# Rear muffler with an electric valve

**Who and why**
Owners of sporty cars want a loud exhaust on the open road and a quiet one at home, chosen from the driver's seat. Exhaust fitters install it and weld on hangers to suit the car.

**What it must do**
- Go loud, quiet or anywhere between, and stay as set with the power off.
- Loud: at least 75% of the pipe's bore free at the valve.
- Quiet: at least 6 dB lower at idle. A third of the inlet's area always stays open, so that the engine is never blocked.
- Change from one end to the other within 2 s.
- Free a valve stuck with soot after standing cold: at least 2 N m on it.
- Look clean from behind, with no soot on show.

**What it must fit**
- 3 inch exhaust pipe, with a two-bolt flange: 11 mm holes, 105 mm apart, for M10 bolts and a flat gasket.
- A controller that gives 12 V at up to 3 A on two wires and can reverse them.
- Room for the body: 280 mm wide, 170 mm high, 450 mm long, with 50 mm free above it.
- A round bumper opening of 120 mm. The outlet reaches at least 150 mm behind the body.

**Limits**
- Mass: 9 kg at most.
- Exhaust gas to 600 °C and 0.5 bar above the air outside.
- Road spray, salt and stones.

**Business**
- 3,000 a year.
- Works cost: 180 euros at most, without the controller.

# The design

## What 600 °C, 0.5 bar and a third of the bore mean

- Stock 3 inch tube is 76.1 x 1.5 mm. Its 73.1 mm bore has 4,197 mm², so the quiet way needs 1,400 mm².
- A shut 72 mm disc carries 0.05 N/mm² x 4,070 mm² = 204 N.
- The valve needs 2 N m. I size the gears and the arm for 3 N m, above the expected stall.
- Hot tubes in a cool shell grow by millimetres, so each may be fixed at one place only.

## Choosing the layout

| Choice | Taken | Alternative | Why it loses |
|---|---|---|---|
| Quiet path | Tube inside the body | Tube beside the body | A 48 mm tube outside leaves 232 of the 280 mm for silencing |
| Valve | Centred disc | Flap hinged at its edge | Gas loads it with 204 N x 36 mm = 7.3 N m; on a centred disc the halves balance |
| Drive | Motor and worm | Spur gears only | The gas and vibration can turn them back when the power is off |
| Motor | Lying flat | Standing up | Its 44 mm can on a support 15 mm above the shell makes 59 mm, over the 50 allowed |
| Link | Pin in a fork | Rigid coupling | The hot neck moves the valve shaft sideways |

## Two ways through one oval

The shell is 254 x 152.4 x 381 mm. Baffles 50 and 301 mm from its outlet end make an outlet chamber, a packed chamber and an inlet chamber.

Open, the gas runs straight through. Twenty rows of 5 mm holes let sound into steel wool and glass fibre. Shut, the gas leaves the core through 104 holes (2,042 mm²), crosses the packing in a bypass tube of 45.3 mm bore (1,612 mm²) and enters the neck behind the disc through six 20 mm ports (1,885 mm²). The bypass is the narrowest place: 38% of the inlet.

## Letting hot tubes grow

The core is held at the inlet cap, and the barrel at the outlet cap through the neck. They grow toward each other by 388 mm x 17.5 x 10⁻⁶ x 580 K = 3.9 mm in a cold shell. The core therefore slides 16 mm deep in the barrel's socket, with a 5 mm gap.

The valve lies 87 mm from the outlet cap. With the neck 450 K hotter than the shell, it moves 0.7 mm. The shaft and its seal can float 1 mm.

## A disc that doesn't bind

The 2 mm disc has 0.55 mm of clearance all round. It is screwed to a flat on a 15 mm shaft, which turns in two dry graphite-filled bushes. The gas bends the shaft with about 2.0 N m at the disc's screw holes, where 32 mm³ of section modulus gives 63 MPa. 304 yields at roughly 100 MPa at 600 °C.

A graphite ring closes the one opening in the shell. A spring holds it down with 4.4 N/mm x 5.7 mm = 25 N and takes up its wear. Ring and spring come out from above.

## A drive that holds without power

The worm turns a 62-tooth wheel, and an 11-tooth pinion turns a sector of a 44-tooth gear: 248 to 1. At 3,200 rpm the valve swings 90° in 1.2 s. The stall torque is 0.028 N m x 248 x 0.35 = 2.4 N m, with the 35% efficiency assumed. The worm's lead angle is 4.4°, below the friction angle of 5.7° at a friction of 0.1.

Hard stops could wedge the worm when the spinning motor runs into them. The sector therefore squeezes rubber pads at both ends.

## Keeping the heat below the plastic

The valve lies in the packing, which insulates the shell under the actuator. The bracket has open arches, and spacers lift the actuator 2 mm off it. The fork touches the hot pin along one 2 mm line. I estimate 150 °C at the shell there and 155 °C at the lower bearings, still to be measured. That calls for glass-filled PPS. Aluminium would carry the heat on to the motor. The EPDM buffer beside the output bearing stands only 150 °C, so it must become FKM unless the measurement comes out lower.

## Pieces, materials and processes

The cost aim allows no separate press tools for the two ends: one cap and one baffle each serve twice.

| Pieces | Material | Process | What it asks of the shape |
|---|---|---|---|
| Shell | 304, 1.2 mm | Laser, roll, seam weld | Tangent arcs |
| Caps, baffles | 304, 2.5 mm and 2 mm, see "Flat ends" | Draw, then pierce | Rim corners with radii of 2 sheet thicknesses or more |
| Core | 304, 1.5 mm | Punch, roll, seam weld | A plain band at the seam |
| Stub, neck, bypass, tip liner | 304 | Saw stock tube; drill the neck | Stock diameters |
| Tip cone; tip sleeve | 304, 1.2 mm | Spin; roll and weld | Easy radii; a lip to roll in |
| Bracket; flange, disc, arm | 304 | Laser; fold the bracket | One bend radius; no close fits |
| Barrel | 304 | Bore thick tube, ream across | Both bearing holes in one line |
| Cups, shaft sleeve, shafts | 304 | Turn, mill the shafts | Seats bored in one set-up |
| Coupling, pin, spacers | 303 | Turn | No welds |
| Sector, pinion | 16MnCr5 | Hob, case-harden | Room for the hob |
| Wheel; worm | Phosphor bronze; C45 | Hob; screw-cut | Thread open at both ends |
| Housing, plate, cover | PPS-GF40 | Injection mould | Even walls, draft |
| Buffer; motor gasket | EPDM; silicone | Mould; die-cut | Flat parting; one window |

Bought: motor, bushes, graphite ring, spring, shim, O-rings, grommet, cable tie, lead with plug, steel wool, packing, screws, washers and clinch nuts.

## Building from the valve outward

1. Weld the neck and cups to the barrel. Press in the upper bush, put the shaft in from below, then add the lower bush and roll the rim over it. Screw on and centre the disc.
2. Put this unit into the shell low, and lift it until the shaft stands through. Weld the shaft sleeve from outside.
3. Close the outlet end with packing, baffle, bypass and cap. Then close the inlet end with core, packing, baffle, cap and flange.
4. Weld on the tip and the bracket. Only then fit the seal and the coupling.
5. Build the actuator on its bottom plate, lower its fork over the pin and tighten three M5 screws.

## Check against the brief

| Target | Verdict |
|---|---|
| Any setting, stays as set | Any angle is set by cutting the current, without a sensor; to be tested under vibration; lead angle 4.4° |
| 75% free when loud | Met: 84%, and over 80% with the disc 3° off |
| 6 dB quieter | To be tested |
| A third always open | Met: 38% |
| Within 2 s | 1.2 s without load; to be tested under load |
| 2 N m on a stuck valve | To be tested: 2.4 N m estimated; valve shaft at about 120 MPa at 2 N m and 180 at 3, against 205 cold |
| No soot on show | To be tested: the liner is dark, but the polished lip round it is not |
| Flange | Met: 11 mm holes at 105 mm |
| 12 V, 3 A | Met: 1 A at stall |
| Body's room | Met: 254 x 152.4 mm in 280 x 170, 400 mm of 450 over the caps' port rings; actuator 42 mm of 50 above |
| Outlet | Met: 101.6 mm across in 120, 159 mm behind the cap for 150 |
| 9 kg | Not shown: about 8.9 kg estimated, see below; to be weighed |
| 600 °C, 0.5 bar | To be tested: caps at about 90 MPa and baffles at 94, against roughly 100 when hot, see below |
| Spray, salt, stones | To be tested |
| 180 euros | Not costed: quotes for 3,000 a year are still needed. Shared caps and baffles, stock tubes and a bought motor serve it |

Weak spots that are still open:

- **Flat ends.** A long clamped strip as wide as the cap is high sees 0.05 x 150² / (2 x 2.5²) = 90 MPa. In the shell's 1.2 mm it would see 390 MPa, and the caps would dish for good. With the valve shut, the outlet baffle takes about two thirds of the 0.5 bar, or 94 MPa in its 2 mm by the same sum; 1.2 mm would see 260. Against the 100 MPa of 304 at 600 °C that is a thin margin. The oval edge and the port's ring help, but a hot pressure test has to show that the ends stay flat. Before that, creep and the bending of the shell's own 1.2 mm oval must be worked out; if either fails, the sheet needs beads.
- **Mass.** The thicker caps and baffles cost 1.0 kg. The tip and the inlet stub are therefore kept short, and the shell stays at 1.2 mm, as 1.5 mm would add 0.6 kg. That leaves only about 0.1 kg under the limit. Sheet 5% too thick in the 2.4 kg shell would use it up, so mass must still come off, first at the tip liner.
- **A disc jammed hot.** The fork pushes the shaft sideways 40 mm above the middle of the upper bush. Near 600 °C the shaft reaches its 100 MPa at about 1.7 N m, so it bends before the motor stalls. It needs a steel that is strong when hot, or a current limit in the controller.
- **Low points over the shell.** The bottom plate clears it by 15.1 mm, but the motor's can by 14.6, the pinion's bearing by 12 and the output bearing by 8.6.
- **Soft stops.** Travel varies by a few degrees. With the motor at 110 °C, backing off a pad takes an estimated 12 to 18 of the 19 N mm at hand, so this is tried hot first, and the pads must be softer if it sticks.
- **Leakage.** The disc's gap passes about 3% of the bore when shut.

design.py (build123d, millimetres) builds the pieces and their assembly, and ends with product, the parts list, where each made piece names the folder of its shop programs. Its other words: bodies: what moves as one, the first standing still; joins: how the copies of a body hold; joints: a tree, each at 0 in the pose drawn; stops: copies that meet at the end of a range; loops: pins that close a linkage; couples: gears, screws, belts and cables; springs: their two ends; cables: drawn only; order: each copy with the way it comes from, and how far; show: about six seconds of the product at work; stands: false if it is held, hung or bolted down; mounted: what a wall, door or bench holds; along: threaded on before the wire is fixed; bends: pressed aside as the other moves; part_of: the larger machine; yearly: how many are made in a year; spec: the ratings, loads, sizes and flows of such a product. Part 1 of 2:

FILE: design.py
"""Oval stainless muffler with a butterfly valve, turned by a 12 V worm-gear actuator on top."""
from functools import cache
from math import acos, atan2, cos, degrees, pi, radians, sin, sqrt, tan

from build123d import *


# Body. The shell's outlet end is y = 0; gas flows toward -y.
WIDTH, HEIGHT, LENGTH, SIDE_R = 254, 152.4, 381, 65
SHEET = 1.2
CAP_SHEET, BAFFLE_SHEET = 2.5, 2  # flat, they bear 0.5 bar at 600 C
AXIS_Z = HEIGHT / 2
SIDE_X = WIDTH / 2 - SIDE_R
CROWN_R = (SIDE_X**2 + AXIS_Z**2 - SIDE_R**2) / (2 * (AXIS_Z - SIDE_R))
CROWN_ANGLE = degrees(atan2(SIDE_X, CROWN_R - AXIS_Z))  # where the crown runs into the side
CAP_DEPTH, CAP_PROUD, DRAW_R = 15, 6, 7.5  # the corner's inside radius is twice the caps' sheet
PAN_INSET = SHEET + 0.15  # caps and baffles slide into the shell
COLLAR_H, COLLAR_R = 3.5, 5
PIPE_D, PIPE_WALL = 76.1, 1.5  # stock size for 3 inch exhaust tube
PIPE_BORE, PORT_D = PIPE_D - 2 * PIPE_WALL, PIPE_D + 0.4
INLET_END = LENGTH + CAP_PROUD + 56  # short to save mass, with room for the flange's bolts
FLANGE_T, FLANGE_D, FLANGE_EAR_D = 9.8, 97, 31  # ground from 10 mm plate
FLANGE_PITCH, FLANGE_HOLE = 105, 11  # two-bolt 3 inch exhaust flange for M10
STUB_BACK = 4  # the stub ends inside the flange, with room for its weld

# Chambers and gas paths. Each tube is welded to the body at one place only, and slides at its other supports as it grows.
BAFFLE_YS, BAFFLE_DEPTH = (50, LENGTH - 80), 12  # the valve lies in the packing, which insulates the shell under the actuator
BYPASS_D, BYPASS_X, BYPASS_L = 48.3, -78, 285  # 38% of the inlet's area
GUIDES = [(PIPE_D + 0.2, 0), (BYPASS_D + 0.1, BYPASS_X)]  # bore and place of the baffles' sized collars; the hot tubes take up the play
GUIDE_L, GUIDE_R = 9, 2.5
VALVE_Y = 81
BARREL_D, BARREL_LAND = 80, 16  # bored to the pipe's bore so far each side of the disc, with a socket at each end
NECK_LAP, CORE_LAP, CORE_GAP = 8, 16, 5  # the core slides in its socket; at 600 C in a cold shell the gap closes by 4 mm
BARREL_FRONT, BARREL_REAR = BARREL_LAND + NECK_LAP, BARREL_LAND + CORE_GAP + CORE_LAP
CORE_Y, CORE_L = VALVE_Y + BARREL_LAND + CORE_GAP, 274
STUB_L = INLET_END - STUB_BACK - CORE_Y - CORE_L
PERF_D, PERF_ROUND, PERF_PITCH = 5, 26, 7.5  # staggered, 30% open
PERF_STEP = 360 / (PERF_ROUND + 2)  # degrees; a plain band is left at the seam
PERF_FIELDS = (48, 20), (224, 4)  # first row and rows: under the packing; in the inlet chamber
RETURN_D, RETURNS, RETURN_Y = 20, 6, 22  # ports behind the disc
WRAP_T, WRAP_Y = 6, VALVE_Y + BARREL_REAR

# Tip
TIP_D, TIP_FRONT, TIP_L = 101.6, -165, 97
CONE_Y, CONE_L, CONE_SKIRT, CONE_R, CONE_LAND_D = -36, 32, 6, 4, 80
CONE_ANGLE = degrees(atan2((TIP_D - CONE_LAND_D) / 2, CONE_L - CONE_SKIRT))
LINER_D, LINER_BACK, LIP_RETURN = 88.9, 3, 2
LIP_R = (TIP_D - LINER_D) / 4
LINER_SEAT = CONE_Y - ((LINER_D - CONE_LAND_D) / 2 + SHEET / cos(radians(CONE_ANGLE))) / tan(radians(CONE_ANGLE))
LINER_L = LINER_SEAT - TIP_FRONT - LINER_BACK
NECK_L = VALVE_Y - BARREL_LAND - CONE_Y

# Valve; heights are from the pipe's axis
TRAVEL = 90
SHUT = Rot(0, 0, -TRAVEL / 2)  # how the sector, the arm and the coupling stand with the valve shut
DISC_D, DISC_T, DISC_SCREW_Z = 72, 2, 22  # 0.55 clear of the bore
JOURNAL_D, COLLAR_D, COLLAR_Z = 8, 12, 38.2  # the spring holds the upper collar against its bush
END_PLAY = 0.4  # under the lower collar: less than the disc's gap, more than the hot shaft grows
SPINE_D, SPINE_Z = 15, 35  # the shaft behind the disc bears 0.5 bar at 600 C
BUSH_D, BUSH_BORE, BUSH_L = 16, 8.15, 10
BUSH_FIT = BUSH_D + 0.05  # pressed into its cup
CUP_D, CUP_L, CUP_SPIGOT_D, CUP_NOSE = 22, 14, 19, 1.5
SPOT_D, CUP_Z = 26, COLLAR_Z - CUP_NOSE  # each cup stands on a spot face, in a hole reamed in line with the other
CUP_DEPTH, CUP_MOUTH = CUP_NOSE + BUSH_L, 0.5
CUP_HOLE, CUP_THROAT = 8.5, SPINE_D + 0.2  # the shaft goes in through the lower cup, after both are welded on
CURL_T, CURL_IN = 0.8, 1.2  # the lower cup's rim is rolled in under its bush, and it stays open to drain
SHAFT_FOOT, SQUARE = 0.5 - COLLAR_Z - BUSH_L, 6

# Shaft seal and heat break, at the shell's skin; heights are from the pipe's axis
SLEEVE_D, SLEEVE_BODY_D, SLEEVE_HOLE, SLEEVE_L, SLEEVE_PROUD = 20, 18.8, 19, 17, 2.5
POCKET_D, FLOOR_HOLE, FLOOR_T = 16.5, 10, 2
SLEEVE_Z = HEIGHT / 2 + SLEEVE_PROUD - SLEEVE_L
SEAL_D, SEAL_BORE, SEAL_L, SHIM_T = 14, JOURNAL_D + 0.05, 4, 1
COUPLING_D, COUPLING_L, COUPLING_Z, COUPLING_RIM, COUPLING_WEB = 35, 6, 75, 3.3, 1.5
HUB_D, HUB_L, HUB_RECESS_D, HOOD_D = 11, 3.5, 9, SLEEVE_D + 2  # the rim hangs over the sleeve and sheds spray
COUPLING_SQUARE, SQUARE_PILOT = SQUARE + 0.03, 6.1
SHAFT_TOP, SHAFT_TAPPED, SHAFT_DRILLED = COUPLING_Z + HUB_L - 0.2, 9.5, 11  # M4
SPRING_D, SPRING_WIRE, SPRING_COILS, SPRING_FREE = 14, 1.3, 3, 16.5
SPRING_Z = SLEEVE_Z + FLOOR_T + SEAL_L + SHIM_T
SPRING_L = COUPLING_Z + COUPLING_L - COUPLING_WEB - SPRING_Z
PIN_R, PIN_D, PIN_HOLE, PIN_L, PIN_POINT = 14.2, 5, 4, 8, 4  # its point finds the fork from 7 degrees off
ARM_T, ARM_W, ARM_SQUARE, FORK_W = 2, 13, SQUARE + 0.1, PIN_D + 0.2

# Bracket; heights are from the top of its platform
PLATFORM_Z, BRACKET_W, BRACKET_L, BRACKET_T, BEND_R = 165.5, 80, 68, 2, 2
BEND_OUT = BEND_R + BRACKET_T
CROWN_CENTRE = HEIGHT - PLATFORM_Z - CROWN_R
FOOT_SLOPE, FOOT_L, FOOT_W, FOOT_R = 12, 10, 14, 4
HEEL_Z = CROWN_CENTRE + (CROWN_R + BEND_OUT - (BRACKET_W / 2 + BEND_R) * sin(radians(FOOT_SLOPE))) / cos(radians(FOOT_SLOPE))
SIDE_ARCH_Z, SIDE_ARCH_R, END_ARCH_Z, END_ARCH_W = -7.5, 6, -10, 56
CORNER_GAP, RELIEF = 0.3, BEND_OUT + 0.5  # the corners are drawn as folded, without their weld beads
WINDOW_D, WINDOW_W, CLINCH_HOLE = COUPLING_D + 1, 11, 6.4  # a plug in the window centres it on the sleeve for welding

# Gears, in polyglycol grease: 62 x 4 = 248 to 1. The valve swings in 1.2 s without load, and stalls at 2 to 3 N m.
MODULE, WORM_MODULE, PRESSURE, BACKLASH = 0.6, 0.6, 20, 0.06
WHEEL_TEETH, PINION_TEETH, GEAR_TEETH, SECTOR_TEETH, SHIFT = 62, 11, 44, 13, 0.35
WORM_D, WORM_L, WORM_LEAD = 7.8, 14, pi * WORM_MODULE  # pitch diameter, one start
LEAD_ANGLE = degrees(atan2(WORM_MODULE, WORM_D))  # 4.4 degrees: it locks itself, and the motor's detent holds it under vibration
RATIO = WHEEL_TEETH * GEAR_TEETH / PINION_TEETH
WHEEL_X = MODULE * (PINION_TEETH + GEAR_TEETH) / 2
WORM_X = WHEEL_X - (WORM_MODULE * WHEEL_TEETH + WORM_D) / 2
SECTOR_T, SECTOR_HUB_D, SECTOR_HUB_T, SECTOR_RECESS_D = 6, 13, 4, 15  # the hub is sunk to pass under the worm
SECTOR_SQUARE = SQUARE - 0.08  # pressed on
SECTOR_HALF = 180 * SECTOR_TEETH / GEAR_TEETH
WHEEL_T, WHEEL_BORE, PINION_L, PIVOT_D, PIVOT_L = 5, 5, 7, 4, 3.5
PIVOT_HOLE, WHEEL_FIT, SEAT_L = PIVOT_D + 0.15, WHEEL_BORE + 0.08, 6  # the wheel's seat is knurled
MOTOR_SHAFT_D, MOTOR_KNURL_D, MOTOR_SHAFT_L, MOTOR_DOME = 4, 4.1, 51.7, 0.4  # the domed end turns on the thrust screw
WORM_TIP, WORM_ROOT, WORM_BORE = WORM_D + 2 * WORM_MODULE, WORM_D - 2.5 * WORM_MODULE, MOTOR_SHAFT_D + 0.03
WORM_GAP = WORM_LEAD / 2 + BACKLASH - 2.5 * WORM_MODULE * tan(radians(PRESSURE))  # width of the groove's floor
SECTOR_TIP = MODULE * (GEAR_TEETH + 2 - 2 * SHIFT)

# Actuator; the origin is on the valve's axis, where the housing meets its bottom plate
WALL, DRAFT = 2, 1
SPACER_T, SPACER_D, SPACER_BORE = 2, 10, 5.3
MOUNT_HOLE, MOUNT_SEAT, SPACER_TUBE_D = 7.2, 7, 7.08  # the knurled tube passes the plate and is pressed into the housing
ACTUATOR_Z = PLATFORM_Z + SPACER_T + WALL
BASE_H, BASE_R = 7.5, 4
BASE_LEFT, BASE_STEP, BASE_RIGHT, BASE_EAR_Y, BASE_END = -33, -14, 40, -9, 31
MOUNTS, MOUNT_BOSS_D = [(31, -25), (31, 25), (-26, 0)], 11.5
WASHER_T, LOCK_WASHER_T = 1, 1.2
DRUM_D, DRUM_H = 44, 21
DRUM_BORE = 39.6
LOBE_CIRCLE, LOBE_D, LOBE_START, LOBE_BLEND = 24, 6, 40, 3
LOBE_PILOT, LOBE_GRIP, LOBE_FLOOR = 1.9, 5.4, 1.2  # blind, so that no screw lets water in
WORM_Z, WORM_CASE_R = PINION_L + WHEEL_T / 2, 7
NOSE_L, NOSE_HOLE, NOSE_THREAD, NOSE_TAPPED = 16.5, 4.2, 5, 11.5  # shaft bearing, shut by an M5 screw that sets the end play
BLOCK_Y, BLOCK_RIGHT, BLOCK_H, HUMP_Y, HUMP_H, MESH_Y = 9, 21, 14, 14, 20, 16.5
GROMMET_AT, LEAD_D = (-26.5, 16), 3.4
GROMMET_HOLE, GROMMET_BORE, GROMMET_D, GROMMET_T = 5, 3, 8, 1.5  # tight on the lead
GROMMET_Z = BLOCK_H - WALL + GROMMET_T
RING_BORE, RING_CORD, GLAND_D, GLAND_DEPTH = 39, 1.5, 41.8, 2.5  # O-ring round the cover's spigot, squeezed 20%
GLAND_Z, GLAND_FLOOR = DRUM_H - GLAND_DEPTH, 1.5  # the ring lies on the floor, below the lead-in
COVER_T, COVER_RECESS_D, COVER_RECESS = 1.8, 35, 0.4
SPIGOT_D, SPIGOT_H = DRUM_BORE - 0.2, GLAND_DEPTH + 2
BEARING_L, BEARING_D, BEARING_HOLE = 8.5, 12.5, JOURNAL_D + 0.15
LEAD_IN, LEAD_IN_ANGLE, LEAD_IN_R = 1, 20, 0.2  # lead-ins for the O-rings, after ISO 3601-2
FLARE = LEAD_IN * tan(radians(LEAD_IN_ANGLE))
STOP_R, STOP_W, STOP_H = 9.8, 5, 4.5  # a rib round the output shaft, whose ends back the buffer's pads
PAD_W, PAD_FREE, PAD_SEAT = 4.6, 12, 8.5  # a pad's width, and its degrees when free and under the stalled motor
STRAP_W, STRAP_H, STRAP_Z, STRAP_SLOT = 1.5, 2, 2, 1.3  # the strap between the pads is pressed into a slot in the rib
LIP_H, LIP_T, BOND_LINE = 2.5, 1.4, 0.15
SEAL_GROOVE, SEAL_Z = (5.7, 2), -4  # diameter and width
ARM_Z, PEEN_T = -BEARING_L - 0.25 - ARM_T, 0.6  # the arm is also the shaft's lower thrust collar
MOTOR_D, MOTOR_FLATS, MOTOR_L = 32, 24, 44
MOTOR_EAR_X, MOTOR_FLANGE_T, MOTOR_PILOT, MOTOR_GRIP = 20, 1.5, 2.5, 9  # blind holes
MOTOR_BOSS_D, SEAT_WALL = 10, 3  # the whole rear wall; 1.8 is left behind the gasket
ROOM_END = BASE_END + WALL - SEAT_WALL
TAB_X, TAB_L, TAB_HOLE = 10.5, 6, 3.5
GASKET_L, GASKET_W, GASKET_R, GASKET_T, GASKET_SEAT = 28.5, 15, 7, 1.5, 1.2  # under the motor, squeezed 20%
GASKET_WINDOW_L, GASKET_WINDOW_W = 2 * TAB_X + TAB_HOLE, MOTOR_BOSS_D + 0.5  # round boss and terminals; the rubber bulges into it
PLUG_AT, PLUG_D, PLUG_L = (-20, 124), 10, 28

# Outsides of the turned pieces, as (diameter, z)
CUP_OUTSIDE = [(CUP_SPIGOT_D - 0.05, 0), (CUP_SPIGOT_D - 0.05, CUP_NOSE), (CUP_D, CUP_NOSE)]
SHAFT_LOWER = [(JOURNAL_D - 1, SHAFT_FOOT), (JOURNAL_D, SHAFT_FOOT + 0.5), (JOURNAL_D, END_PLAY - COLLAR_Z),
               (COLLAR_D, END_PLAY - COLLAR_Z), (COLLAR_D, -SPINE_Z), (SPINE_D, -SPINE_Z)]
SHAFT_UPPER = [(JOURNAL_D - 1, SHAFT_TOP), (JOURNAL_D, SHAFT_TOP - 0.5), (JOURNAL_D, COLLAR_Z),
               (COLLAR_D, COLLAR_Z), (COLLAR_D, SPINE_Z), (SPINE_D, SPINE_Z)]
SLEEVE = [(SLEEVE_BODY_D, 0), (SLEEVE_BODY_D, SLEEVE_L - SLEEVE_PROUD), (SLEEVE_D, SLEEVE_L - SLEEVE_PROUD), (SLEEVE_D, SLEEVE_L)]
COUPLING = [(HUB_D, 0), (HUB_D, COUPLING_L - COUPLING_RIM), (COUPLING_D, COUPLING_L - COUPLING_RIM), (COUPLING_D, COUPLING_L)]
PIN = [(PIN_HOLE - 0.3, -COUPLING_RIM), (PIN_HOLE + 0.04, 0.4 - COUPLING_RIM), (PIN_HOLE + 0.04, 0), (PIN_D, 0), (PIN_D, PIN_L - PIN_POINT), (1.5, PIN_L)]
SPACER_L = SPACER_T + WALL + BASE_H
SPACER = [(SPACER_D, 0), (SPACER_D, SPACER_T), (SPACER_TUBE_D, SPACER_T), (SPACER_TUBE_D, SPACER_L - 0.6), (MOUNT_SEAT - 0.3, SPACER_L)]
PINION_TIP = MODULE * (PINION_TEETH + 1.8 + 2 * SHIFT)  # shortened, so that the tips keep a land
PINION_TOP = PINION_L + SEAT_L + PIVOT_L + 1
PINION = [(PIVOT_D - 0.6, -PIVOT_L), (PIVOT_D, 0.3 - PIVOT_L), (PIVOT_D, 0), (PINION_TIP, 0), (PINION_TIP, PINION_L),
          (WHEEL_FIT, PINION_L), (WHEEL_FIT, PINION_L + SEAT_L - 0.4), (WHEEL_BORE - 0.2, PINION_L + SEAT_L),
          (PIVOT_D, PINION_L + SEAT_L), (PIVOT_D, PINION_TOP - 0.3), (PIVOT_D - 0.6, PINION_TOP)]
OUTPUT_TOP = [(JOURNAL_D - 1, SECTOR_HUB_T), (JOURNAL_D, SECTOR_HUB_T - 0.5)]
OUTPUT_GROOVE = SEAL_GROOVE[0], SEAL_Z - SEAL_GROOVE[1] / 2, SEAL_Z + SEAL_GROOVE[1] / 2

UP = Align.CENTER, Align.CENTER, Align.MIN
DOWN = Align.CENTER, Align.CENTER, Align.MAX


def polar(r, angle):
    return r * cos(radians(angle)), r * sin(radians(angle))


def oval(inset=0):
    """The body's section: two crown arcs and two side arcs."""
    a, b = WIDTH / 2 - inset, HEIGHT / 2 - inset
    x, y = polar(CROWN_R - inset, 90 - CROWN_ANGLE)
    y -= CROWN_R - HEIGHT / 2
    with BuildSketch() as section:
        with BuildLine():
            for s in (1, -1):
                ThreePointArc((-x, s * y), (0, s * b), (x, s * y))
                ThreePointArc((s * x, y), (s * a, 0), (s * x, -y))
        make_face()
    return section.sketch


def tube(d, bore, length):
    with BuildPart() as piece:
        with BuildSketch():
            Circle(d / 2)
            Circle(bore / 2, mode=Mode.SUBTRACT)
        extrude(amount=length)
    return piece.part


def turned(profile):
    """A round piece about z, from its (diameter, z) corners."""
    with BuildPart() as piece:
        with BuildSketch(Plane.XZ):
            Polygon(*[(d / 2, z) for d, z in profile], align=None)
        revolve(axis=Axis.Z)
    return piece.part


def toothed(teeth, shift=0, module=MODULE):
    """An involute gear's outline, with a tooth on +x."""
    r = module * teeth / 2
    base, root, tip = r * cos(radians(PRESSURE)), r + module * (shift - 1.25), r + module * (shift + 1)
    thickness = module * (pi / 2 + 2 * shift * tan(radians(PRESSURE))) - BACKLASH
    involute = lambda radius: tan(a := acos(min(1, base / radius))) - a
    half = lambda radius: degrees(thickness / (2 * r) + involute(r) - involute(radius))
    low = max(root, base)
    with BuildSketch() as outline:
        with BuildLine():
            for at in (360 * k / teeth for k in range(teeth)):
                for side in (-1, 1):
                    ThreePointArc(*(polar(q, at + side * half(q)) for q in (low, (low + tip) / 2, tip)))
                    if root < low:
                        Line(*(polar(q, at + side * half(low)) for q in (root, low)))
                CenterArc((0, 0), tip, at - half(tip), 2 * half(tip))
                CenterArc((0, 0), root, at + half(low), 360 / teeth - 2 * half(low))
        make_face()
    return outline.sketch


# ---------------------------------------------------------------- body

def make_shell():
    with BuildPart() as shell:
        with BuildSketch():
            add(oval())
            add(oval(SHEET), mode=Mode.SUBTRACT)
        extrude(amount=-LENGTH)
        with BuildSketch(Plane.XZ), Locations((0, -VALVE_Y)):
            Circle(SLEEVE_HOLE / 2)  # for the shaft sleeve
        extrude(amount=-HEIGHT, mode=Mode.SUBTRACT)
    return shell.part


def guide(d, inset):
    """What a collar for a tube of diameter d displaces of a pan, before its floor is pierced."""
    with BuildPart() as form:
        with BuildSketch(Plane.XZ) as half:
            r, top, floor = d / 2 + inset, -inset, -GUIDE_L - inset
            Polygon((0, floor), (r, floor), (r, top), (r + 2 * GUIDE_R, top), (r + 2 * GUIDE_R, 1), (0, 1), align=None)
            fillet(half.vertices().sort_by_distance((r, top))[0], GUIDE_R + BAFFLE_SHEET - inset)
            fillet(half.vertices().sort_by_distance((r, floor))[0], GUIDE_R + inset)
        revolve(axis=Axis.Z)
    return form.part


def dish(depth, inset, collar=False, guides=()):
    """A face of a drawn oval pan as a solid: the outside at inset 0, the inside at an inset of its sheet's thickness."""
    with BuildPart() as form:
        extrude(Pos(0, 0, -inset) * oval(PAN_INSET + inset), depth - inset, dir=(0, 0, -1))
        fillet(form.edges().group_by(Axis.Z)[-1], DRAW_R - inset)
        if collar:
            turn = degrees(acos(1 - COLLAR_H / (2 * COLLAR_R)))
            top_r = PORT_D / 2 + 0.3
            with BuildSketch(Plane.XZ):
                with BuildLine():
                    over = JernArc((top_r, COLLAR_H - inset), (1, 0), COLLAR_R + CAP_SHEET / 2 - inset, -turn)
                    out = JernArc(over @ 1, over % 1, COLLAR_R - CAP_SHEET / 2 + inset, turn)
                    Polyline(out @ 1, (0, -inset), (0, COLLAR_H - inset), over @ 0)
                make_face()
            revolve(axis=Axis.Z)
        for d, x in guides:
            add(Pos(x, 0) * guide(d, inset), mode=Mode.SUBTRACT)
    return form.part


def make_end_cap():
    with BuildPart() as cap:
        add(dish(CAP_DEPTH, 0, collar=True))
        add(dish(CAP_DEPTH, CAP_SHEET, collar=True), mode=Mode.SUBTRACT)
        Hole(PORT_D / 2)
    return cap.part


def make_baffle():
    with BuildPart() as baffle:
        add(dish(BAFFLE_DEPTH, 0, guides=GUIDES))
        add(dish(BAFFLE_DEPTH, BAFFLE_SHEET, guides=GUIDES), mode=Mode.SUBTRACT)
        for d, x in GUIDES:
            with Locations((x, 0)):
                Hole(d / 2)
    return baffle.part


def perforations():
    """Each hole of the core: degrees from the side opposite the seam, and its place along the tube."""
    return [((k - (PERF_ROUND - 1) / 2 + (row % 2 - 0.5) / 2) * PERF_STEP, first + row * PERF_PITCH)
            for first, rows in PERF_FIELDS for row in range(rows) for k in range(PERF_ROUND)]


def make_core():
    with BuildPart() as core:
        add(tube(PIPE_D, PIPE_BORE, CORE_L))
        with Locations([Rot(0, 0, -angle - 90) * Pos(PIPE_D / 2 - 1, 0, z) * Rot(0, 90, 0) for angle, z in perforations()]):
            Cylinder(PERF_D / 2, 3 * PIPE_WALL, mode=Mode.SUBTRACT)
    return core.part


def make_bypass_tube():
    return tube(BYPASS_D, BYPASS_D - 2 * PIPE_WALL, BYPASS_L)

def make_inlet_stub():
    return tube(PIPE_D, PIPE_BORE, STUB_L)

def make_flange():
    big, ear = FLANGE_D / 2, FLANGE_EAR_D / 2
    lean = degrees(acos((big - ear) / (FLANGE_PITCH / 2)))
    (x0, y0), (x1, y1) = polar(big, lean), polar(ear, lean)
    x1 += FLANGE_PITCH / 2
    with BuildPart() as flange:
        with BuildSketch():
            with BuildLine():
                for s in (1, -1):
                    ThreePointArc((-x0, s * y0), (0, s * big), (x0, s * y0))
                    ThreePointArc((s * x1, y1), (s * (FLANGE_PITCH / 2 + ear), 0), (s * x1, -y1))
                    Line((x0, s * y0), (x1, s * y1))
                    Line((-x0, s * y0), (-x1, s * y1))
            make_face()
        extrude(amount=FLANGE_T)
        Hole(PORT_D / 2)
        with GridLocations(FLANGE_PITCH, 0, 2, 1):
            Hole(FLANGE_HOLE / 2)
    return flange.part


def make_neck():
    with BuildPart() as neck:
        add(tube(PIPE_D, PIPE_BORE, NECK_L))
        with Locations((0, 0, RETURN_Y - CONE_Y)), PolarLocations(PIPE_D / 2, RETURNS):
            Cylinder(RETURN_D / 2, RETURN_D, rotation=(0, 90, 0), mode=Mode.SUBTRACT)
    return neck.part


def cone_form(inset):
    """The outside of the tip's cone as a solid, or at inset SHEET its inside."""
    with BuildPart() as form:
        with BuildSketch(Plane.XZ) as half:
            land, rim = CONE_LAND_D / 2 - inset * tan(radians(45 - CONE_ANGLE / 2)), TIP_D / 2 - inset
            shoulder = CONE_L - CONE_SKIRT + inset * tan(radians(CONE_ANGLE / 2))
            Polygon((0, inset), (land, inset), (rim, shoulder), (rim, CONE_L), (0, CONE_L), align=None)
            corners = half.vertices().filter_by(lambda v: v.X > 1).sort_by(Axis.Y)
            fillet(corners[0], CONE_R - inset)
            fillet(corners[1], 3 * CONE_R - inset)
        revolve(axis=Axis.Z)
    return form.part


def make_tip_cone():
    with BuildPart() as cone:
        add(cone_form(0))
        add(cone_form(SHEET), mode=Mode.SUBTRACT)
        Hole(PIPE_BORE / 2)
    return cone.part


def make_tip_sleeve():
    with BuildPart() as sleeve:
        with BuildSketch(Plane.XZ):
            with BuildLine():
                sides = []
                for inset in (0, SHEET):
                    outer, inner, z = TIP_D / 2 - inset, LINER_D / 2 + inset, TIP_L - LIP_R
                    Line((outer, 0), (outer, z))
                    ThreePointArc((outer, z), (TIP_D / 2 - LIP_R, TIP_L - inset), (inner, z))  # rolled lip
                    Line((inner, z), (inner, z - LIP_RETURN))
                    sides.append([(outer, 0), (inner, z - LIP_RETURN)])
                for ends in zip(*sides):
                    Line(*ends)
            make_face()
        revolve(axis=Axis.Z)
    return sleeve.part


def make_tip_liner():
    return tube(LINER_D, LINER_D - 2 * SHEET, LINER_L)


def crown_z(x):
    """The shell's top under the platform."""
    return CROWN_CENTRE + sqrt(CROWN_R**2 - x**2)


def end_skirt():
    """The front and rear skirts below their bend: they stand on the shell, with a low arch between."""
    flat, arch = BRACKET_W / 2 - BEND_OUT, END_ARCH_W / 2
    wide = flat + BEND_R - CORNER_GAP
    with BuildSketch() as skirt:
        with BuildLine():
            Polyline((0, -BEND_OUT), (flat, -BEND_OUT), (flat, -RELIEF), (wide, -RELIEF), (wide, crown_z(wide)))
            RadiusArc((arch, crown_z(arch)), (wide, crown_z(wide)), CROWN_R)
            mirror(about=Plane.YZ)
            ThreePointArc((-arch, crown_z(arch)), (0, END_ARCH_Z), (arch, crown_z(arch)))
        make_face()
    return skirt.sketch


def make_bracket():
    flat_x, flat_y = BRACKET_W / 2 - BEND_OUT, BRACKET_L / 2 - BEND_OUT
    skirt_y = flat_y + BEND_R - CORNER_GAP
    with BuildPart() as side:  # skirt with two feet
        with BuildSketch(Plane.XZ):
            with BuildLine():
                mid = BEND_R + BRACKET_T / 2
                bend = JernArc((flat_x, -BRACKET_T / 2), (1, 0), mid, -90)
                leg = Line(bend @ 1, ((bend @ 1).X, HEEL_Z))
                heel = JernArc(leg @ 1, leg % 1, mid, 90 - FOOT_SLOPE)
                Line(heel @ 1, heel @ 1 + (heel % 1) * FOOT_L)
            trace(line_width=BRACKET_T)
        extrude(amount=skirt_y, both=True)
        with BuildSketch(Plane.YZ):
            with Locations((0, SIDE_ARCH_Z)):
                RectangleRounded(2 * (skirt_y - FOOT_W), 40, SIDE_ARCH_R, align=(Align.CENTER, Align.MAX))
            with Locations((flat_y + BEND_OUT, 0), (-flat_y - BEND_OUT, 0)):
                Rectangle(2 * BEND_OUT, 2 * RELIEF)  # corner reliefs
        extrude(amount=BRACKET_W, mode=Mode.SUBTRACT)
        fillet(side.edges().filter_by(lambda e: abs(e.length - BRACKET_T) < 0.01).group_by(Axis.X)[-1], FOOT_R)
    with BuildPart() as end:
        skirt = extrude(Plane.XZ.offset(BRACKET_L / 2) * end_skirt(), BRACKET_T, dir=(0, 1, 0))
        revolve(skirt.faces().sort_by(Axis.Z)[-1], Axis((0, -flat_y, -BEND_OUT), (-1, 0, 0)), 90)
    with BuildPart() as bracket:
        Box(2 * flat_x, 2 * flat_y, BRACKET_T, align=DOWN)
        with PolarLocations(0, 2):
            add(side.part)
            add(end.part)
        with BuildSketch():
            Circle(WINDOW_D / 2)  # the coupling comes out through it
            with Locations((WHEEL_X, 0)):
                Circle(WINDOW_W / 2)  # for the pinion's bearing
            with Locations(MOUNTS):
                Circle(CLINCH_HOLE / 2)
        extrude(amount=-BRACKET_T, mode=Mode.SUBTRACT)
    return bracket.part


# ---------------------------------------------------------------- valve

def make_barrel():
    with BuildPart() as barrel:
        add(turned([(BARREL_D, -BARREL_FRONT), (BARREL_D, BARREL_REAR), (PORT_D + 2 * CUP_MOUTH, BARREL_REAR), (PORT_D, BARREL_REAR - CUP_MOUTH),
                    (PORT_D, BARREL_LAND), (PIPE_BORE, BARREL_LAND), (PIPE_BORE, -BARREL_LAND), (PORT_D, -BARREL_LAND), (PORT_D, -BARREL_FRONT)]))
        with Locations(Plane.XZ.offset(BARREL_D / 2), Plane.XZ.reverse().offset(BARREL_D / 2)):
            CounterBoreHole(CUP_SPIGOT_D / 2, SPOT_D / 2, BARREL_D / 2 - COLLAR_Z, BARREL_D / 2)
    return barrel.part


def make_upper_cup():
    return turned([*CUP_OUTSIDE, (CUP_D, CUP_L), (CUP_HOLE, CUP_L), (CUP_HOLE, CUP_DEPTH), (BUSH_D, CUP_DEPTH),
                   (BUSH_D, CUP_MOUTH), (BUSH_D + 2 * CUP_MOUTH, 0)])


def make_lower_cup(rim=CURL_T, curl=CURL_IN):
    with BuildPart() as cup:
        add(turned([*CUP_OUTSIDE, (CUP_D, CUP_DEPTH), (BUSH_D, CUP_DEPTH), (BUSH_D, CUP_NOSE), (CUP_THROAT, CUP_NOSE), (CUP_THROAT, 0)]))
        add(Pos(0, 0, CUP_DEPTH) * tube(BUSH_D + 2 * CURL_T, BUSH_D - 2 * curl, rim))
    return cup.part


def make_shaft_sleeve():
    """It closes the shell round the shaft: the graphite ring lies on its floor. It doesn't touch the hot barrel."""
    return turned([*SLEEVE, (POCKET_D, SLEEVE_L), (POCKET_D, FLOOR_T), (FLOOR_HOLE, FLOOR_T), (FLOOR_HOLE, 0)])


def square_cut(z0, z1):
    """What the mill takes off a journal to leave a square."""
    with BuildPart() as chips:
        with BuildSketch(Plane.XY.offset(z0)):
            Circle(JOURNAL_D)
            Rectangle(SQUARE, SQUARE, mode=Mode.SUBTRACT)
        extrude(amount=z1 - z0)
    return chips.part


def make_valve_shaft():
    with BuildPart() as shaft:
        add(turned([(0, SHAFT_FOOT), *SHAFT_LOWER, *SHAFT_UPPER[::-1], (0, SHAFT_TOP)]))
        add(SHUT * square_cut(COUPLING_Z, SHAFT_TOP), mode=Mode.SUBTRACT)
        with BuildSketch(Plane.XZ.offset(-DISC_T / 2)):
            Rectangle(SPINE_D, PIPE_BORE)  # the flat puts the disc on the axis, and leaves a collar at each end
        extrude(amount=SPINE_D, mode=Mode.SUBTRACT)
        with Locations(Plane.XZ), GridLocations(0, 2 * DISC_SCREW_Z, 1, 2):
            Hole(4 / 2)  # M4
        with Locations((0, 0, SHAFT_TOP)):
            CounterBoreHole(3.3 / 2, 4 / 2, SHAFT_TAPPED, SHAFT_DRILLED)  # M4
    return shaft.part


def make_disc():
    with BuildPart() as disc:
        Cylinder(DISC_D / 2, DISC_T, align=UP)
        with GridLocations(0, 2 * DISC_SCREW_Z, 1, 2):
            Hole(4.5 / 2)
    return disc.part


def make_coupling():
    """A crank disc on the valve shaft: hood over the sleeve, seat of the spring and cooling fin."""
    with BuildPart() as coupling:
        add(turned([(0, 0), *COUPLING, (0, COUPLING_L)]))
        add(tube(HOOD_D, HUB_D, COUPLING_L - COUPLING_WEB), mode=Mode.SUBTRACT)
        with Locations((0, 0, COUPLING_L)):
            CounterBoreHole(SQUARE_PILOT / 2, HUB_RECESS_D / 2, COUPLING_L - HUB_L)
        Box(COUPLING_SQUARE, COUPLING_SQUARE, HUB_L, align=UP, mode=Mode.SUBTRACT)
        with Locations((-PIN_R, 0)):
            Hole(PIN_HOLE / 2)
    return coupling.part


def make_drive_pin():
    return turned([(0, -COUPLING_RIM), *PIN, (0, PIN_L)])


def make_drive_arm():
    """Its fork touches the pin along one 2 mm line, so little heat reaches the actuator, and the shafts may stand out of line.
    It points away from the sector, so that the forces of pin and pinion don't cock the output shaft."""
    with BuildPart() as arm:
        with BuildSketch():
            SlotCenterPoint((-PIN_R, 0), (0, 0), ARM_W)
            Circle(COUPLING_D / 2, mode=Mode.INTERSECT)
            SlotCenterPoint((-COUPLING_D / 2, 0), (1.2 - PIN_R, 0), FORK_W, mode=Mode.SUBTRACT)
            Rectangle(ARM_SQUARE, ARM_SQUARE, mode=Mode.SUBTRACT)
        extrude(amount=ARM_T)
    return arm.part


# ---------------------------------------------------------------- actuator

LOBES = [Pos(WHEEL_X, 0) * Pos(*polar(LOBE_CIRCLE, LOBE_START + 120 * k)) for k in range(3)]


def footprint(inset=0, rear=BASE_END):
    left, step, right = BASE_LEFT + inset, BASE_STEP + inset, BASE_RIGHT - inset
    front, ear = -BASE_END + inset, BASE_EAR_Y + inset
    with BuildSketch() as outline:
        Polygon((step, front), (right, front), (right, rear - inset), (left, rear - inset), (left, ear), (step, ear), align=None)
        notch = outline.vertices().sort_by_distance((step, ear))[0]
        fillet([v for v in outline.vertices() if v != notch], max(BASE_R - inset, 0.5))
    return outline.sketch


def lobed(grow=0):
    """The drum's outline, with three lobes for the cover's screws."""
    with BuildSketch() as outline:
        Circle(DRUM_D / 2 + grow)
        with PolarLocations(LOBE_CIRCLE, 3, LOBE_START):
            Circle(LOBE_D / 2 + grow)
        fillet(outline.vertices().filter_by(lambda v: abs(v.Y) > 0.1 and Vector(v).length < DRUM_D / 2 + grow + 0.01), LOBE_BLEND - grow)
    return outline.sketch


def arch(radius, front, rear):
    """A round-topped vault over the worm's axis, with drafted sides."""
    x, z = polar(radius, DRAFT)
    foot = x + (WORM_Z + z) * tan(radians(DRAFT))
    with BuildPart() as vault:
        with BuildSketch(Plane.XZ.offset(-front)):
            with BuildLine():
                ThreePointArc((WORM_X - x, WORM_Z + z), (WORM_X, WORM_Z + radius), (WORM_X + x, WORM_Z + z))
                Polyline((WORM_X + x, WORM_Z + z), (WORM_X + foot, 0), (WORM_X - foot, 0), (WORM_X - x, WORM_Z + z))
            make_face()
        extrude(amount=front - rear)
    return vault.part


def block(x0, x1, y0, y1, height):
    """A drafted box that stands on z = 0."""
    with BuildPart() as box:
        with BuildSketch(), Locations((x0, y0)):
            Rectangle(x1 - x0, y1 - y0, align=Align.MIN)
        extrude(amount=height, taper=DRAFT)
    return box.part


def post(d, height):
    """A drafted round post, d across at its top."""
    with BuildPart() as pin:
        Cone(d / 2 + height * tan(radians(DRAFT)), d / 2, height, align=UP)
    return pin.part


@cache
def casing(inset):
    """The housing's outside as a solid, or at inset WALL the room in it."""
    far = 50
    with BuildPart() as form:
        add(arch(MOTOR_D / 2 - inset, 0, far) & block(-far, far, HUMP_Y + inset, far, HUMP_H - inset))  # motor seat
        add(block(-far, far, -far, far, BASE_H - inset))
        add(block(-far, BLOCK_RIGHT - inset, BLOCK_Y + inset, far, BLOCK_H - inset))
        add(arch(WORM_CASE_R - inset, -far, far))
        add(block(WORM_X, WHEEL_X, inset - MESH_Y, MESH_Y - inset, WORM_Z + WORM_CASE_R - inset - 0.5))  # where worm and wheel meet
        if inset:
            with Locations((WHEEL_X, 0, GLAND_Z - GLAND_FLOOR)):
                Cylinder(DRUM_D / 2, DRUM_H, align=UP, mode=Mode.SUBTRACT)  # the gland's floor runs on over the motor's room
            add(Pos(WHEEL_X, 0) * post(DRUM_BORE, DRUM_H))
            with Locations(LOBES):
                add(post(LOBE_PILOT + 0.4, DRUM_H - LOBE_GRIP - LOBE_FLOOR))  # cored from below
        else:
            extrude(Pos(WHEEL_X, 0) * lobed(DRUM_H * tan(radians(DRAFT))), DRUM_H, taper=DRAFT)
        extrude(footprint(inset, ROOM_END if inset else BASE_END + 0.5), DRUM_H + 1, taper=DRAFT, mode=Mode.INTERSECT)
        split(bisect_by=Plane.XZ.offset(-BASE_END), keep=Keep.TOP)  # the motor's flat seat
    return form.part


def on_worm(y):
    """A plane across the worm's axis, looking toward the motor."""
    return Plane((WORM_X, y, WORM_Z), x_dir=(1, 0, 0), z_dir=(0, 1, 0))


def motor_holes():
    """The gasket's seat and the holes in the housing's rear wall."""
    with BuildPart() as holes:
        with BuildSketch(on_worm(BASE_END)):
            RectangleRounded(GASKET_L + 1, GASKET_W + 1, GASKET_R + 0.5)
        extrude(amount=-GASKET_SEAT)
        with Locations(on_worm(BASE_END)):
            Cylinder(MOTOR_BOSS_D / 2 + 0.08, SEAT_WALL + 0.5, align=DOWN)
            with GridLocations(2 * TAB_X, 0, 2, 1):
                Cylinder(TAB_HOLE / 2, SEAT_WALL + 0.5, align=DOWN)
            with GridLocations(2 * MOTOR_EAR_X, 0, 2, 1):
                Cylinder(MOTOR_PILOT / 2, MOTOR_GRIP, align=DOWN)
    return holes.part


def nose_hole():
    """The front bearing of the motor's shaft."""
    with BuildPart() as hole, Locations(on_worm(-BASE_END)):
        Cylinder(NOSE_HOLE / 2, NOSE_L + 0.5, align=UP)
    return hole.part


@cache
def rooms():
    """The inside of the housing, less the bosses that hang from its roof."""
    with BuildPart() as bosses:
        with Locations([Pos(x, y, BASE_H) * Rot(180, 0, 0) for x, y in MOUNTS]):
            add(post(MOUNT_BOSS_D, BASE_H))
        with Locations([Pos(WORM_X + s * MOTOR_EAR_X, BASE_END, BLOCK_H) * Rot(180, 0, 0) for s in (1, -1)]):
            add(block(-3.3, 3.3, 0, MOTOR_GRIP + 1.4, BLOCK_H - WORM_Z + 3))
        with Locations(Pos(WORM_X, -BASE_END, WORM_Z + WORM_CASE_R) * Rot(180, 0, 0)):
            add(block(-5.5, 5.5, -NOSE_L - 0.2, 0, WORM_Z + WORM_CASE_R - BASE_H + WALL))
            add(block(-3.5, 3.5, -NOSE_L - 0.2, 0, WORM_CASE_R + NOSE_THREAD))
    return casing(WALL) - bosses.part


def gland():
    """The seat of the cover's O-ring, with a rounded lead-in at its mouth."""
    with BuildPart() as seat:
        with BuildSketch(Plane.XZ) as half:
            r, rim = GLAND_D / 2, DRUM_D / 2
            mouth = (r, DRUM_H - LEAD_IN), (r + FLARE, DRUM_H)
            Polygon((0, GLAND_Z), (r, GLAND_Z), *mouth, (rim, DRUM_H), (rim, DRUM_H + 1), (0, DRUM_H + 1), align=None)
            fillet([half.vertices().sort_by_distance(corner)[0] for corner in mouth], LEAD_IN_R)
        revolve(axis=Axis.Z)
    return seat.part


def upright_holes():
    """What is sunk into the housing from above: for the spacers, the grommet, and the cover's screws and O-ring."""
    with BuildPart() as holes:
        for places, d, floor in ((MOUNTS, MOUNT_SEAT, 0), (GROMMET_AT, GROMMET_HOLE, 0), (GROMMET_AT, GROMMET_D + 0.6, GROMMET_Z),
                                 (LOBES, LOBE_PILOT, DRUM_H - LOBE_GRIP)):
            with Locations(places), Locations((0, 0, floor)):
                Cylinder(d / 2, DRUM_H + 1 - floor, align=UP)
        add(Pos(WHEEL_X, 0) * gland())
    return holes.part


def make_housing():
    with BuildPart() as housing:
        add(casing(0))
        add([rooms(), motor_holes(), nose_hole(), upright_holes()], mode=Mode.SUBTRACT)
        with Locations(on_worm(-BASE_END)):
            Cylinder(NOSE_THREAD / 2, NOSE_TAPPED, align=UP, mode=Mode.SUBTRACT)
    return housing.part


def make_cover():
    boss_l = DRUM_H - PINION_L - SEAT_L - 0.5
    with BuildPart() as cover:
        extrude(lobed(), COVER_T)
        with Locations((0, 0, COVER_T)):
            Cylinder(COVER_RECESS_D / 2, COVER_RECESS, align=DOWN, mode=Mode.SUBTRACT)
        with BuildSketch(Plane.XZ) as spigot:  # its rounded lead-in passes through the O-ring
            r = SPIGOT_D / 2
            nose = (r, LEAD_IN - SPIGOT_H), (r - FLARE, -SPIGOT_H)
            Polygon((r - 1.3, 0), (r, 0), *nose, (r - 1.2, -SPIGOT_H), align=None)
            fillet([spigot.vertices().sort_by_distance(corner)[0] for corner in nose], LEAD_IN_R)
        revolve(axis=Axis.Z)
        with Locations(Rot(180, 0, 0)):
            add(post(PIVOT_HOLE + 2.6, boss_l))  # the pinion's upper bearing
        Cylinder(PIVOT_HOLE / 2, boss_l, align=DOWN, mode=Mode.SUBTRACT)
        with PolarLocations(LOBE_CIRCLE, 3, LOBE_START):
            Hole(2.4 / 2)
    return cover.part


def bearing_holes():
    with BuildPart() as holes:
        Cylinder(BEARING_HOLE / 2, BEARING_L - LEAD_IN, align=DOWN)
        with Locations((WHEEL_X, 0)):
            Cylinder(PIVOT_HOLE / 2, PIVOT_L + 0.5, align=DOWN)
    return holes.part

def stop_arc(width, short):
    """A band round the output shaft that ends short degrees before the sector's flanks, at both ends of their travel."""
    start = SECTOR_HALF + TRAVEL / 2 + short
    with BuildSketch() as band:
        Circle(STOP_R + width / 2)
        Circle(STOP_R - width / 2, mode=Mode.SUBTRACT)
        Polygon((0, 0), *(polar(4 * STOP_R, start * k / 2) for k in range(-2, 3)), align=None, mode=Mode.SUBTRACT)
    return band.sketch


def make_buffer():
    """Its pads, of 90 Shore A, brake the spinning motor at each end of the travel, so that the worm doesn't wedge."""
    with BuildPart() as buffer:
        extrude(stop_arc(PAD_W, PAD_SEAT - PAD_FREE) - stop_arc(STOP_W, PAD_SEAT), STOP_H)
        extrude(Pos(0, 0, STRAP_Z) * stop_arc(STRAP_W, 0), STRAP_H)
    return buffer.part


def make_bottom_plate():
    with BuildPart() as plate:
        extrude(footprint(), WALL, dir=(0, 0, -1))
        with BuildSketch():  # lip that locates it in the housing and laps the bonded seam
            add(footprint(WALL + BOND_LINE, ROOM_END))
            add(footprint(WALL + BOND_LINE + LIP_T, ROOM_END), mode=Mode.SUBTRACT)
            with Locations(MOUNTS):
                Circle(MOUNT_BOSS_D / 2 + 2 * BOND_LINE, mode=Mode.SUBTRACT)
            with Locations([(BASE_RIGHT, y) for y in (-BASE_END, BASE_END)]):
                Circle(MOUNT_BOSS_D, mode=Mode.SUBTRACT)
        extrude(amount=LIP_H)
        extrude(stop_arc(STOP_W, PAD_SEAT), STOP_H, taper=DRAFT)  # the two end stops
        extrude(Pos(0, 0, STRAP_Z) * stop_arc(STRAP_SLOT, 0), STOP_H, mode=Mode.SUBTRACT)
        with Locations(Rot(180, 0, 0)):  # bearings of the output shaft and the pinion
            add(post(BEARING_D, BEARING_L))
            add(Pos(WHEEL_X, 0) * post(PIVOT_HOLE + 4, PIVOT_L + WALL))
        add(bearing_holes(), mode=Mode.SUBTRACT)
        with Locations((0, 0, -BEARING_L)):
            Cone(BEARING_HOLE / 2 + FLARE, BEARING_HOLE / 2, LEAD_IN, align=UP, mode=Mode.SUBTRACT)
        with Locations(MOUNTS):
            Hole(MOUNT_HOLE / 2)
    return plate.part


def make_gasket():
    with BuildPart() as gasket:
        with BuildSketch():
            RectangleRounded(GASKET_L, GASKET_W, GASKET_R)
            SlotOverall(GASKET_WINDOW_L, GASKET_WINDOW_W, mode=Mode.SUBTRACT)
        extrude(amount=GASKET_T)
    return gasket.part


def make_spacer():
    """Pins the plate to the housing, lifts both off the platform, and keeps the screw's load off the plastic."""
    return turned([(SPACER_BORE, 0), *SPACER, (SPACER_BORE, SPACER_L)])


def make_worm():
    start, over = -WORM_LEAD * 5, 0.2
    mouth = WORM_GAP / 2 + (over + (WORM_TIP - WORM_ROOT) / 2) * tan(radians(PRESSURE))
    with BuildPart() as turn:
        with BuildSketch(Plane.XZ):
            Polygon((WORM_ROOT / 2, -WORM_GAP / 2), (WORM_TIP / 2 + over, -mouth), (WORM_TIP / 2 + over, mouth), (WORM_ROOT / 2, WORM_GAP / 2), align=None)
        sweep(path=Helix(WORM_LEAD, WORM_LEAD, WORM_D / 2, mode=Mode.PRIVATE), is_frenet=True)
    with BuildPart() as worm:
        add(Pos(0, 0, -WORM_L / 2) * Rot(0, 0, 90) * tube(WORM_TIP, WORM_BORE, WORM_L))
        for k in range(10):
            add(Pos(0, 0, start + k * WORM_LEAD) * turn.part, mode=Mode.SUBTRACT)
    return worm.part


def make_wheel():
    twist = degrees(WHEEL_T * tan(radians(LEAD_ANGLE)) / (WORM_MODULE * WHEEL_TEETH / 2))
    with BuildPart() as wheel:
        add(Solid.extrude_linear_with_rotation((Rot(0, 0, -twist / 2) * toothed(WHEEL_TEETH, module=WORM_MODULE)).face(), (0, 0, 0), (0, 0, WHEEL_T), twist))
        Hole(WHEEL_BORE / 2)
    return wheel.part


def make_pinion():
    with BuildPart() as pinion:
        add(turned([(0, -PIVOT_L), *PINION, (0, PINION_TOP)]))
        with BuildSketch():
            Circle(PINION_TIP)
            add(toothed(PINION_TEETH, SHIFT), mode=Mode.SUBTRACT)
        extrude(amount=PINION_L, mode=Mode.SUBTRACT)
    return pinion.part


def sector_blank():
    with BuildSketch() as blank:
        with BuildLine():
            rim = CenterArc((0, 0), SECTOR_TIP / 2, -SECTOR_HALF, 2 * SECTOR_HALF)
            Polyline(rim @ 1, (0, 0), rim @ 0)
        make_face()
        Circle(SECTOR_HUB_D / 2)
        fillet(blank.vertices().filter_by(lambda v: 0 < v.X < SECTOR_HUB_D / 2 - 1), 0.8)
    return blank.sketch


def make_sector():
    with BuildPart() as sector:
        extrude(sector_blank() & toothed(GEAR_TEETH, -SHIFT), SECTOR_T, dir=(0, 0, 1))
        with Locations((0, 0, SECTOR_T)):
            CounterBoreHole(SQUARE_PILOT / 2, SECTOR_RECESS_D / 2, SECTOR_T - SECTOR_HUB_T)
        Box(SECTOR_SQUARE, SECTOR_SQUARE, SECTOR_T, align=UP, mode=Mode.SUBTRACT)
    return sector.part


def make_output_shaft(head=PEEN_T, tail=0):
    """The tail of its lower square is peened into a head under the arm."""
    end, (groove_d, z0, z1) = ARM_Z - head - tail, OUTPUT_GROOVE
    with BuildPart() as shaft:
        add(turned([(0, SECTOR_HUB_T), *OUTPUT_TOP, (JOURNAL_D, end), (0, end)]))
        add(Pos(0, 0, z0) * tube(2 * JOURNAL_D, groove_d, z1 - z0), mode=Mode.SUBTRACT)
        add([square_cut(ARM_Z - tail, ARM_Z + ARM_T), square_cut(0, SECTOR_HUB_T)], mode=Mode.SUBTRACT)
    return shaft.part


# ---------------------------------------------------------------- bought parts

def make_motor():
    with BuildPart() as motor:
        with BuildSketch():
            Circle(MOTOR_D / 2)
            Rectangle(MOTOR_D + 1, MOTOR_FLATS, mode=Mode.INTERSECT)
        extrude(amount=MOTOR_L)
        fillet(motor.edges().group_by(Axis.Z)[-1], 1.5)
        with BuildSketch():
            SlotCenterToCenter(2 * MOTOR_EAR_X, 8)
            with GridLocations(2 * MOTOR_EAR_X, 0, 2, 1):
                Circle(3.2 / 2, mode=Mode.SUBTRACT)
        extrude(amount=MOTOR_FLANGE_T)
        Cylinder(MOTOR_BOSS_D / 2, SEAT_WALL, align=DOWN)
        with GridLocations(2 * TAB_X, 0, 2, 1):
            Box(0.5, 2.8, TAB_L, align=DOWN)  # terminals
        Cylinder(MOTOR_SHAFT_D / 2 + 0.02, 16, mode=Mode.SUBTRACT)
    return motor.part


def make_motor_shaft():
    with BuildPart() as shaft:
        with BuildSketch(Plane.XZ):
            with BuildLine():
                r = MOTOR_SHAFT_D / 2
                dome = TangentArc((0, -MOTOR_SHAFT_L), (r, MOTOR_DOME - MOTOR_SHAFT_L), tangent=(1, 0))
                Polyline(dome @ 1, (r, 7.9), (0, 7.9), dome @ 0)
            make_face()
        revolve(axis=Axis.Z)
        with Locations((0, 0, -BASE_END)):
            Cylinder(MOTOR_KNURL_D / 2, WORM_L - 2)  # the knurl is drawn plain
    return shaft.part


def screw(d, length, head_d, head_h, crown, key=0, tip=0.5):
    """A standard screw: with a hexagon socket of size key, or else a cross recess and a point."""
    with BuildPart() as part:
        add(turned([(0, -length), (d - 2 * tip, -length), (d, (1 if key else 2) * tip - length), (d, 0), (head_d, 0), (head_d, head_h), (0, head_h)]))
        fillet(part.edges().group_by(Axis.Z)[-1], crown)
        with BuildSketch(Plane.XY.offset(head_h)):
            if key:
                RegularPolygon(key / 2, 6, major_radius=False)
            else:
                Rectangle(d * 0.9, d / 5)
                Rectangle(d / 5, d * 0.9)
        extrude(amount=-0.55 * head_h, mode=Mode.SUBTRACT)
    return part.part


def make_mount_screw():
    return screw(5, 20, 8.5, 5, 0.5, key=4)


def make_disc_screw():
    return screw(4, 8, 7.6, 2.2, 1.9, key=2.5)


def make_cover_screw():
    return screw(2.2, 6.5, 4.2, 1.8, 1, tip=0.9)


def make_motor_screw():
    return screw(2.9, 9.5, 5.5, 2.4, 1.2, tip=1.15)


def make_thrust_screw():
    with BuildPart() as grub:
        add(turned([(0, -10), (3.8, -10), (NOSE_THREAD, -9.4), (NOSE_THREAD, 0), (0, 0)]))
        with BuildSketch():
            RegularPolygon(2.5 / 2, 6, major_radius=False)
        extrude(amount=-3.9, mode=Mode.SUBTRACT)
    return grub.part


def make_washer():
    return tube(10, 5.3, WASHER_T)


def make_lock_washer():
    with BuildPart() as washer:
        add(tube(9.2, 5.6, LOCK_WASHER_T))
        with Locations(Location((4.6, 0, LOCK_WASHER_T / 2), (30, 0, 0))):
            Box(4.6, 0.3, 5, mode=Mode.SUBTRACT)
    return washer.part


def make_clinch_nut():
    return turned([(5, -0.9), (CLINCH_HOLE, -0.9), (CLINCH_HOLE, 0), (8.7, 0), (8.7, 2), (5, 2)])


def make_shaft_ring():
    return Torus(3.5, 0.75)


def make_cover_ring():
    return Torus((RING_BORE + RING_CORD) / 2, RING_CORD / 2)


def make_bush():
    return tube(BUSH_FIT, BUSH_BORE, BUSH_L)


def make_graphite_seal():  # a floating ring: close on the shaft, and pressed on the sleeve's floor by the spring
    return tube(SEAL_D, SEAL_BORE, SEAL_L)


def make_seal_spring():
    return tube(SPRING_D, SPRING_D - 2 * SPRING_WIRE, SPRING_L)


def make_shim():  # the spring turns on it, not on the graphite
    return tube(SEAL_D, JOURNAL_D + 0.06, SHIM_T)


def make_grommet():
    with BuildPart() as grommet:
        with Locations((0, 0, GROMMET_T / 2), (0, 0, -1.5 * GROMMET_T)):
            Cylinder(GROMMET_D / 2, GROMMET_T)
        fillet(grommet.edges().filter_by(GeomType.CIRCLE), 0.6)
        Cylinder(GROMMET_HOLE / 2, GROMMET_T, align=DOWN)
        Hole(GROMMET_BORE / 2)
    return grommet.part


def make_cable_tie():  # drawn tight on the lead under the grommet, it takes any pull off the terminals
    with BuildPart() as tie:
        Cylinder(LEAD_D / 2 + 1, 2.5, align=DOWN)
        with Locations((LEAD_D / 2 + 1.8, 0, -1.25)):
            Box(3.6, 5, 4.7)
        Hole(LEAD_D / 2)
    return tie.part


def make_plug():  # its contacts and latch are not drawn
    return turned([(0, 0), (5, 0), (6, 6), (PLUG_D, 8), (PLUG_D, PLUG_L), (PLUG_D - 2, PLUG_L), (PLUG_D - 2, PLUG_L - 8), (0, PLUG_L - 8)])


def make_wool_wrap():
    return tube(PIPE_D + 2 * WRAP_T, PIPE_D, BAFFLE_YS[1] - WRAP_Y)


def packing(length):  # stuffed in 10% oversize from each side of the valve, drawn as it lies
    with BuildPart() as fill:
        extrude(oval(SHEET), length, dir=(0, 0, 1))
        Hole(PIPE_D / 2 + WRAP_T)
        with Locations((BYPASS_X, 0)):
            Hole(BYPASS_D / 2)
        Cylinder(CUP_D / 2 + 0.5, HEIGHT, rotation=(90, 0, 0), mode=Mode.SUBTRACT)  # round the cups and the sleeve
    return fill.part


def make_packing():
    return packing(BAFFLE_YS[1] - VALVE_Y)


def make_valve_packing():
    return packing(VALVE_Y - BAFFLE_YS[0])


# ---------------------------------------------------------------- assembly

def downstream(y, x=0):
    """On the pipe's axis, with the piece's z toward the tip."""
    return Pos(x, y, AXIS_Z) * Rot(90, 0, 0)


def upstream(y, x=0):
    """On the pipe's axis, with the piece's z toward the inlet."""
    return Pos(x, y, AXIS_Z) * Rot(-90, 0, 0)


VALVE = Pos(0, VALVE_Y, AXIS_Z)  # the disc lies upstream of its shaft, so the gas presses it onto the flat
BOTH_ENDS = VALVE, VALVE * Rot(180, 0, 0)
CRANK = VALVE * SHUT * Pos(0, 0, COUPLING_Z)
CRANK_PIN = CRANK * Pos(-PIN_R, 0, COUPLING_L)
ACTUATOR = Pos(0, VALVE_Y, ACTUATOR_Z)
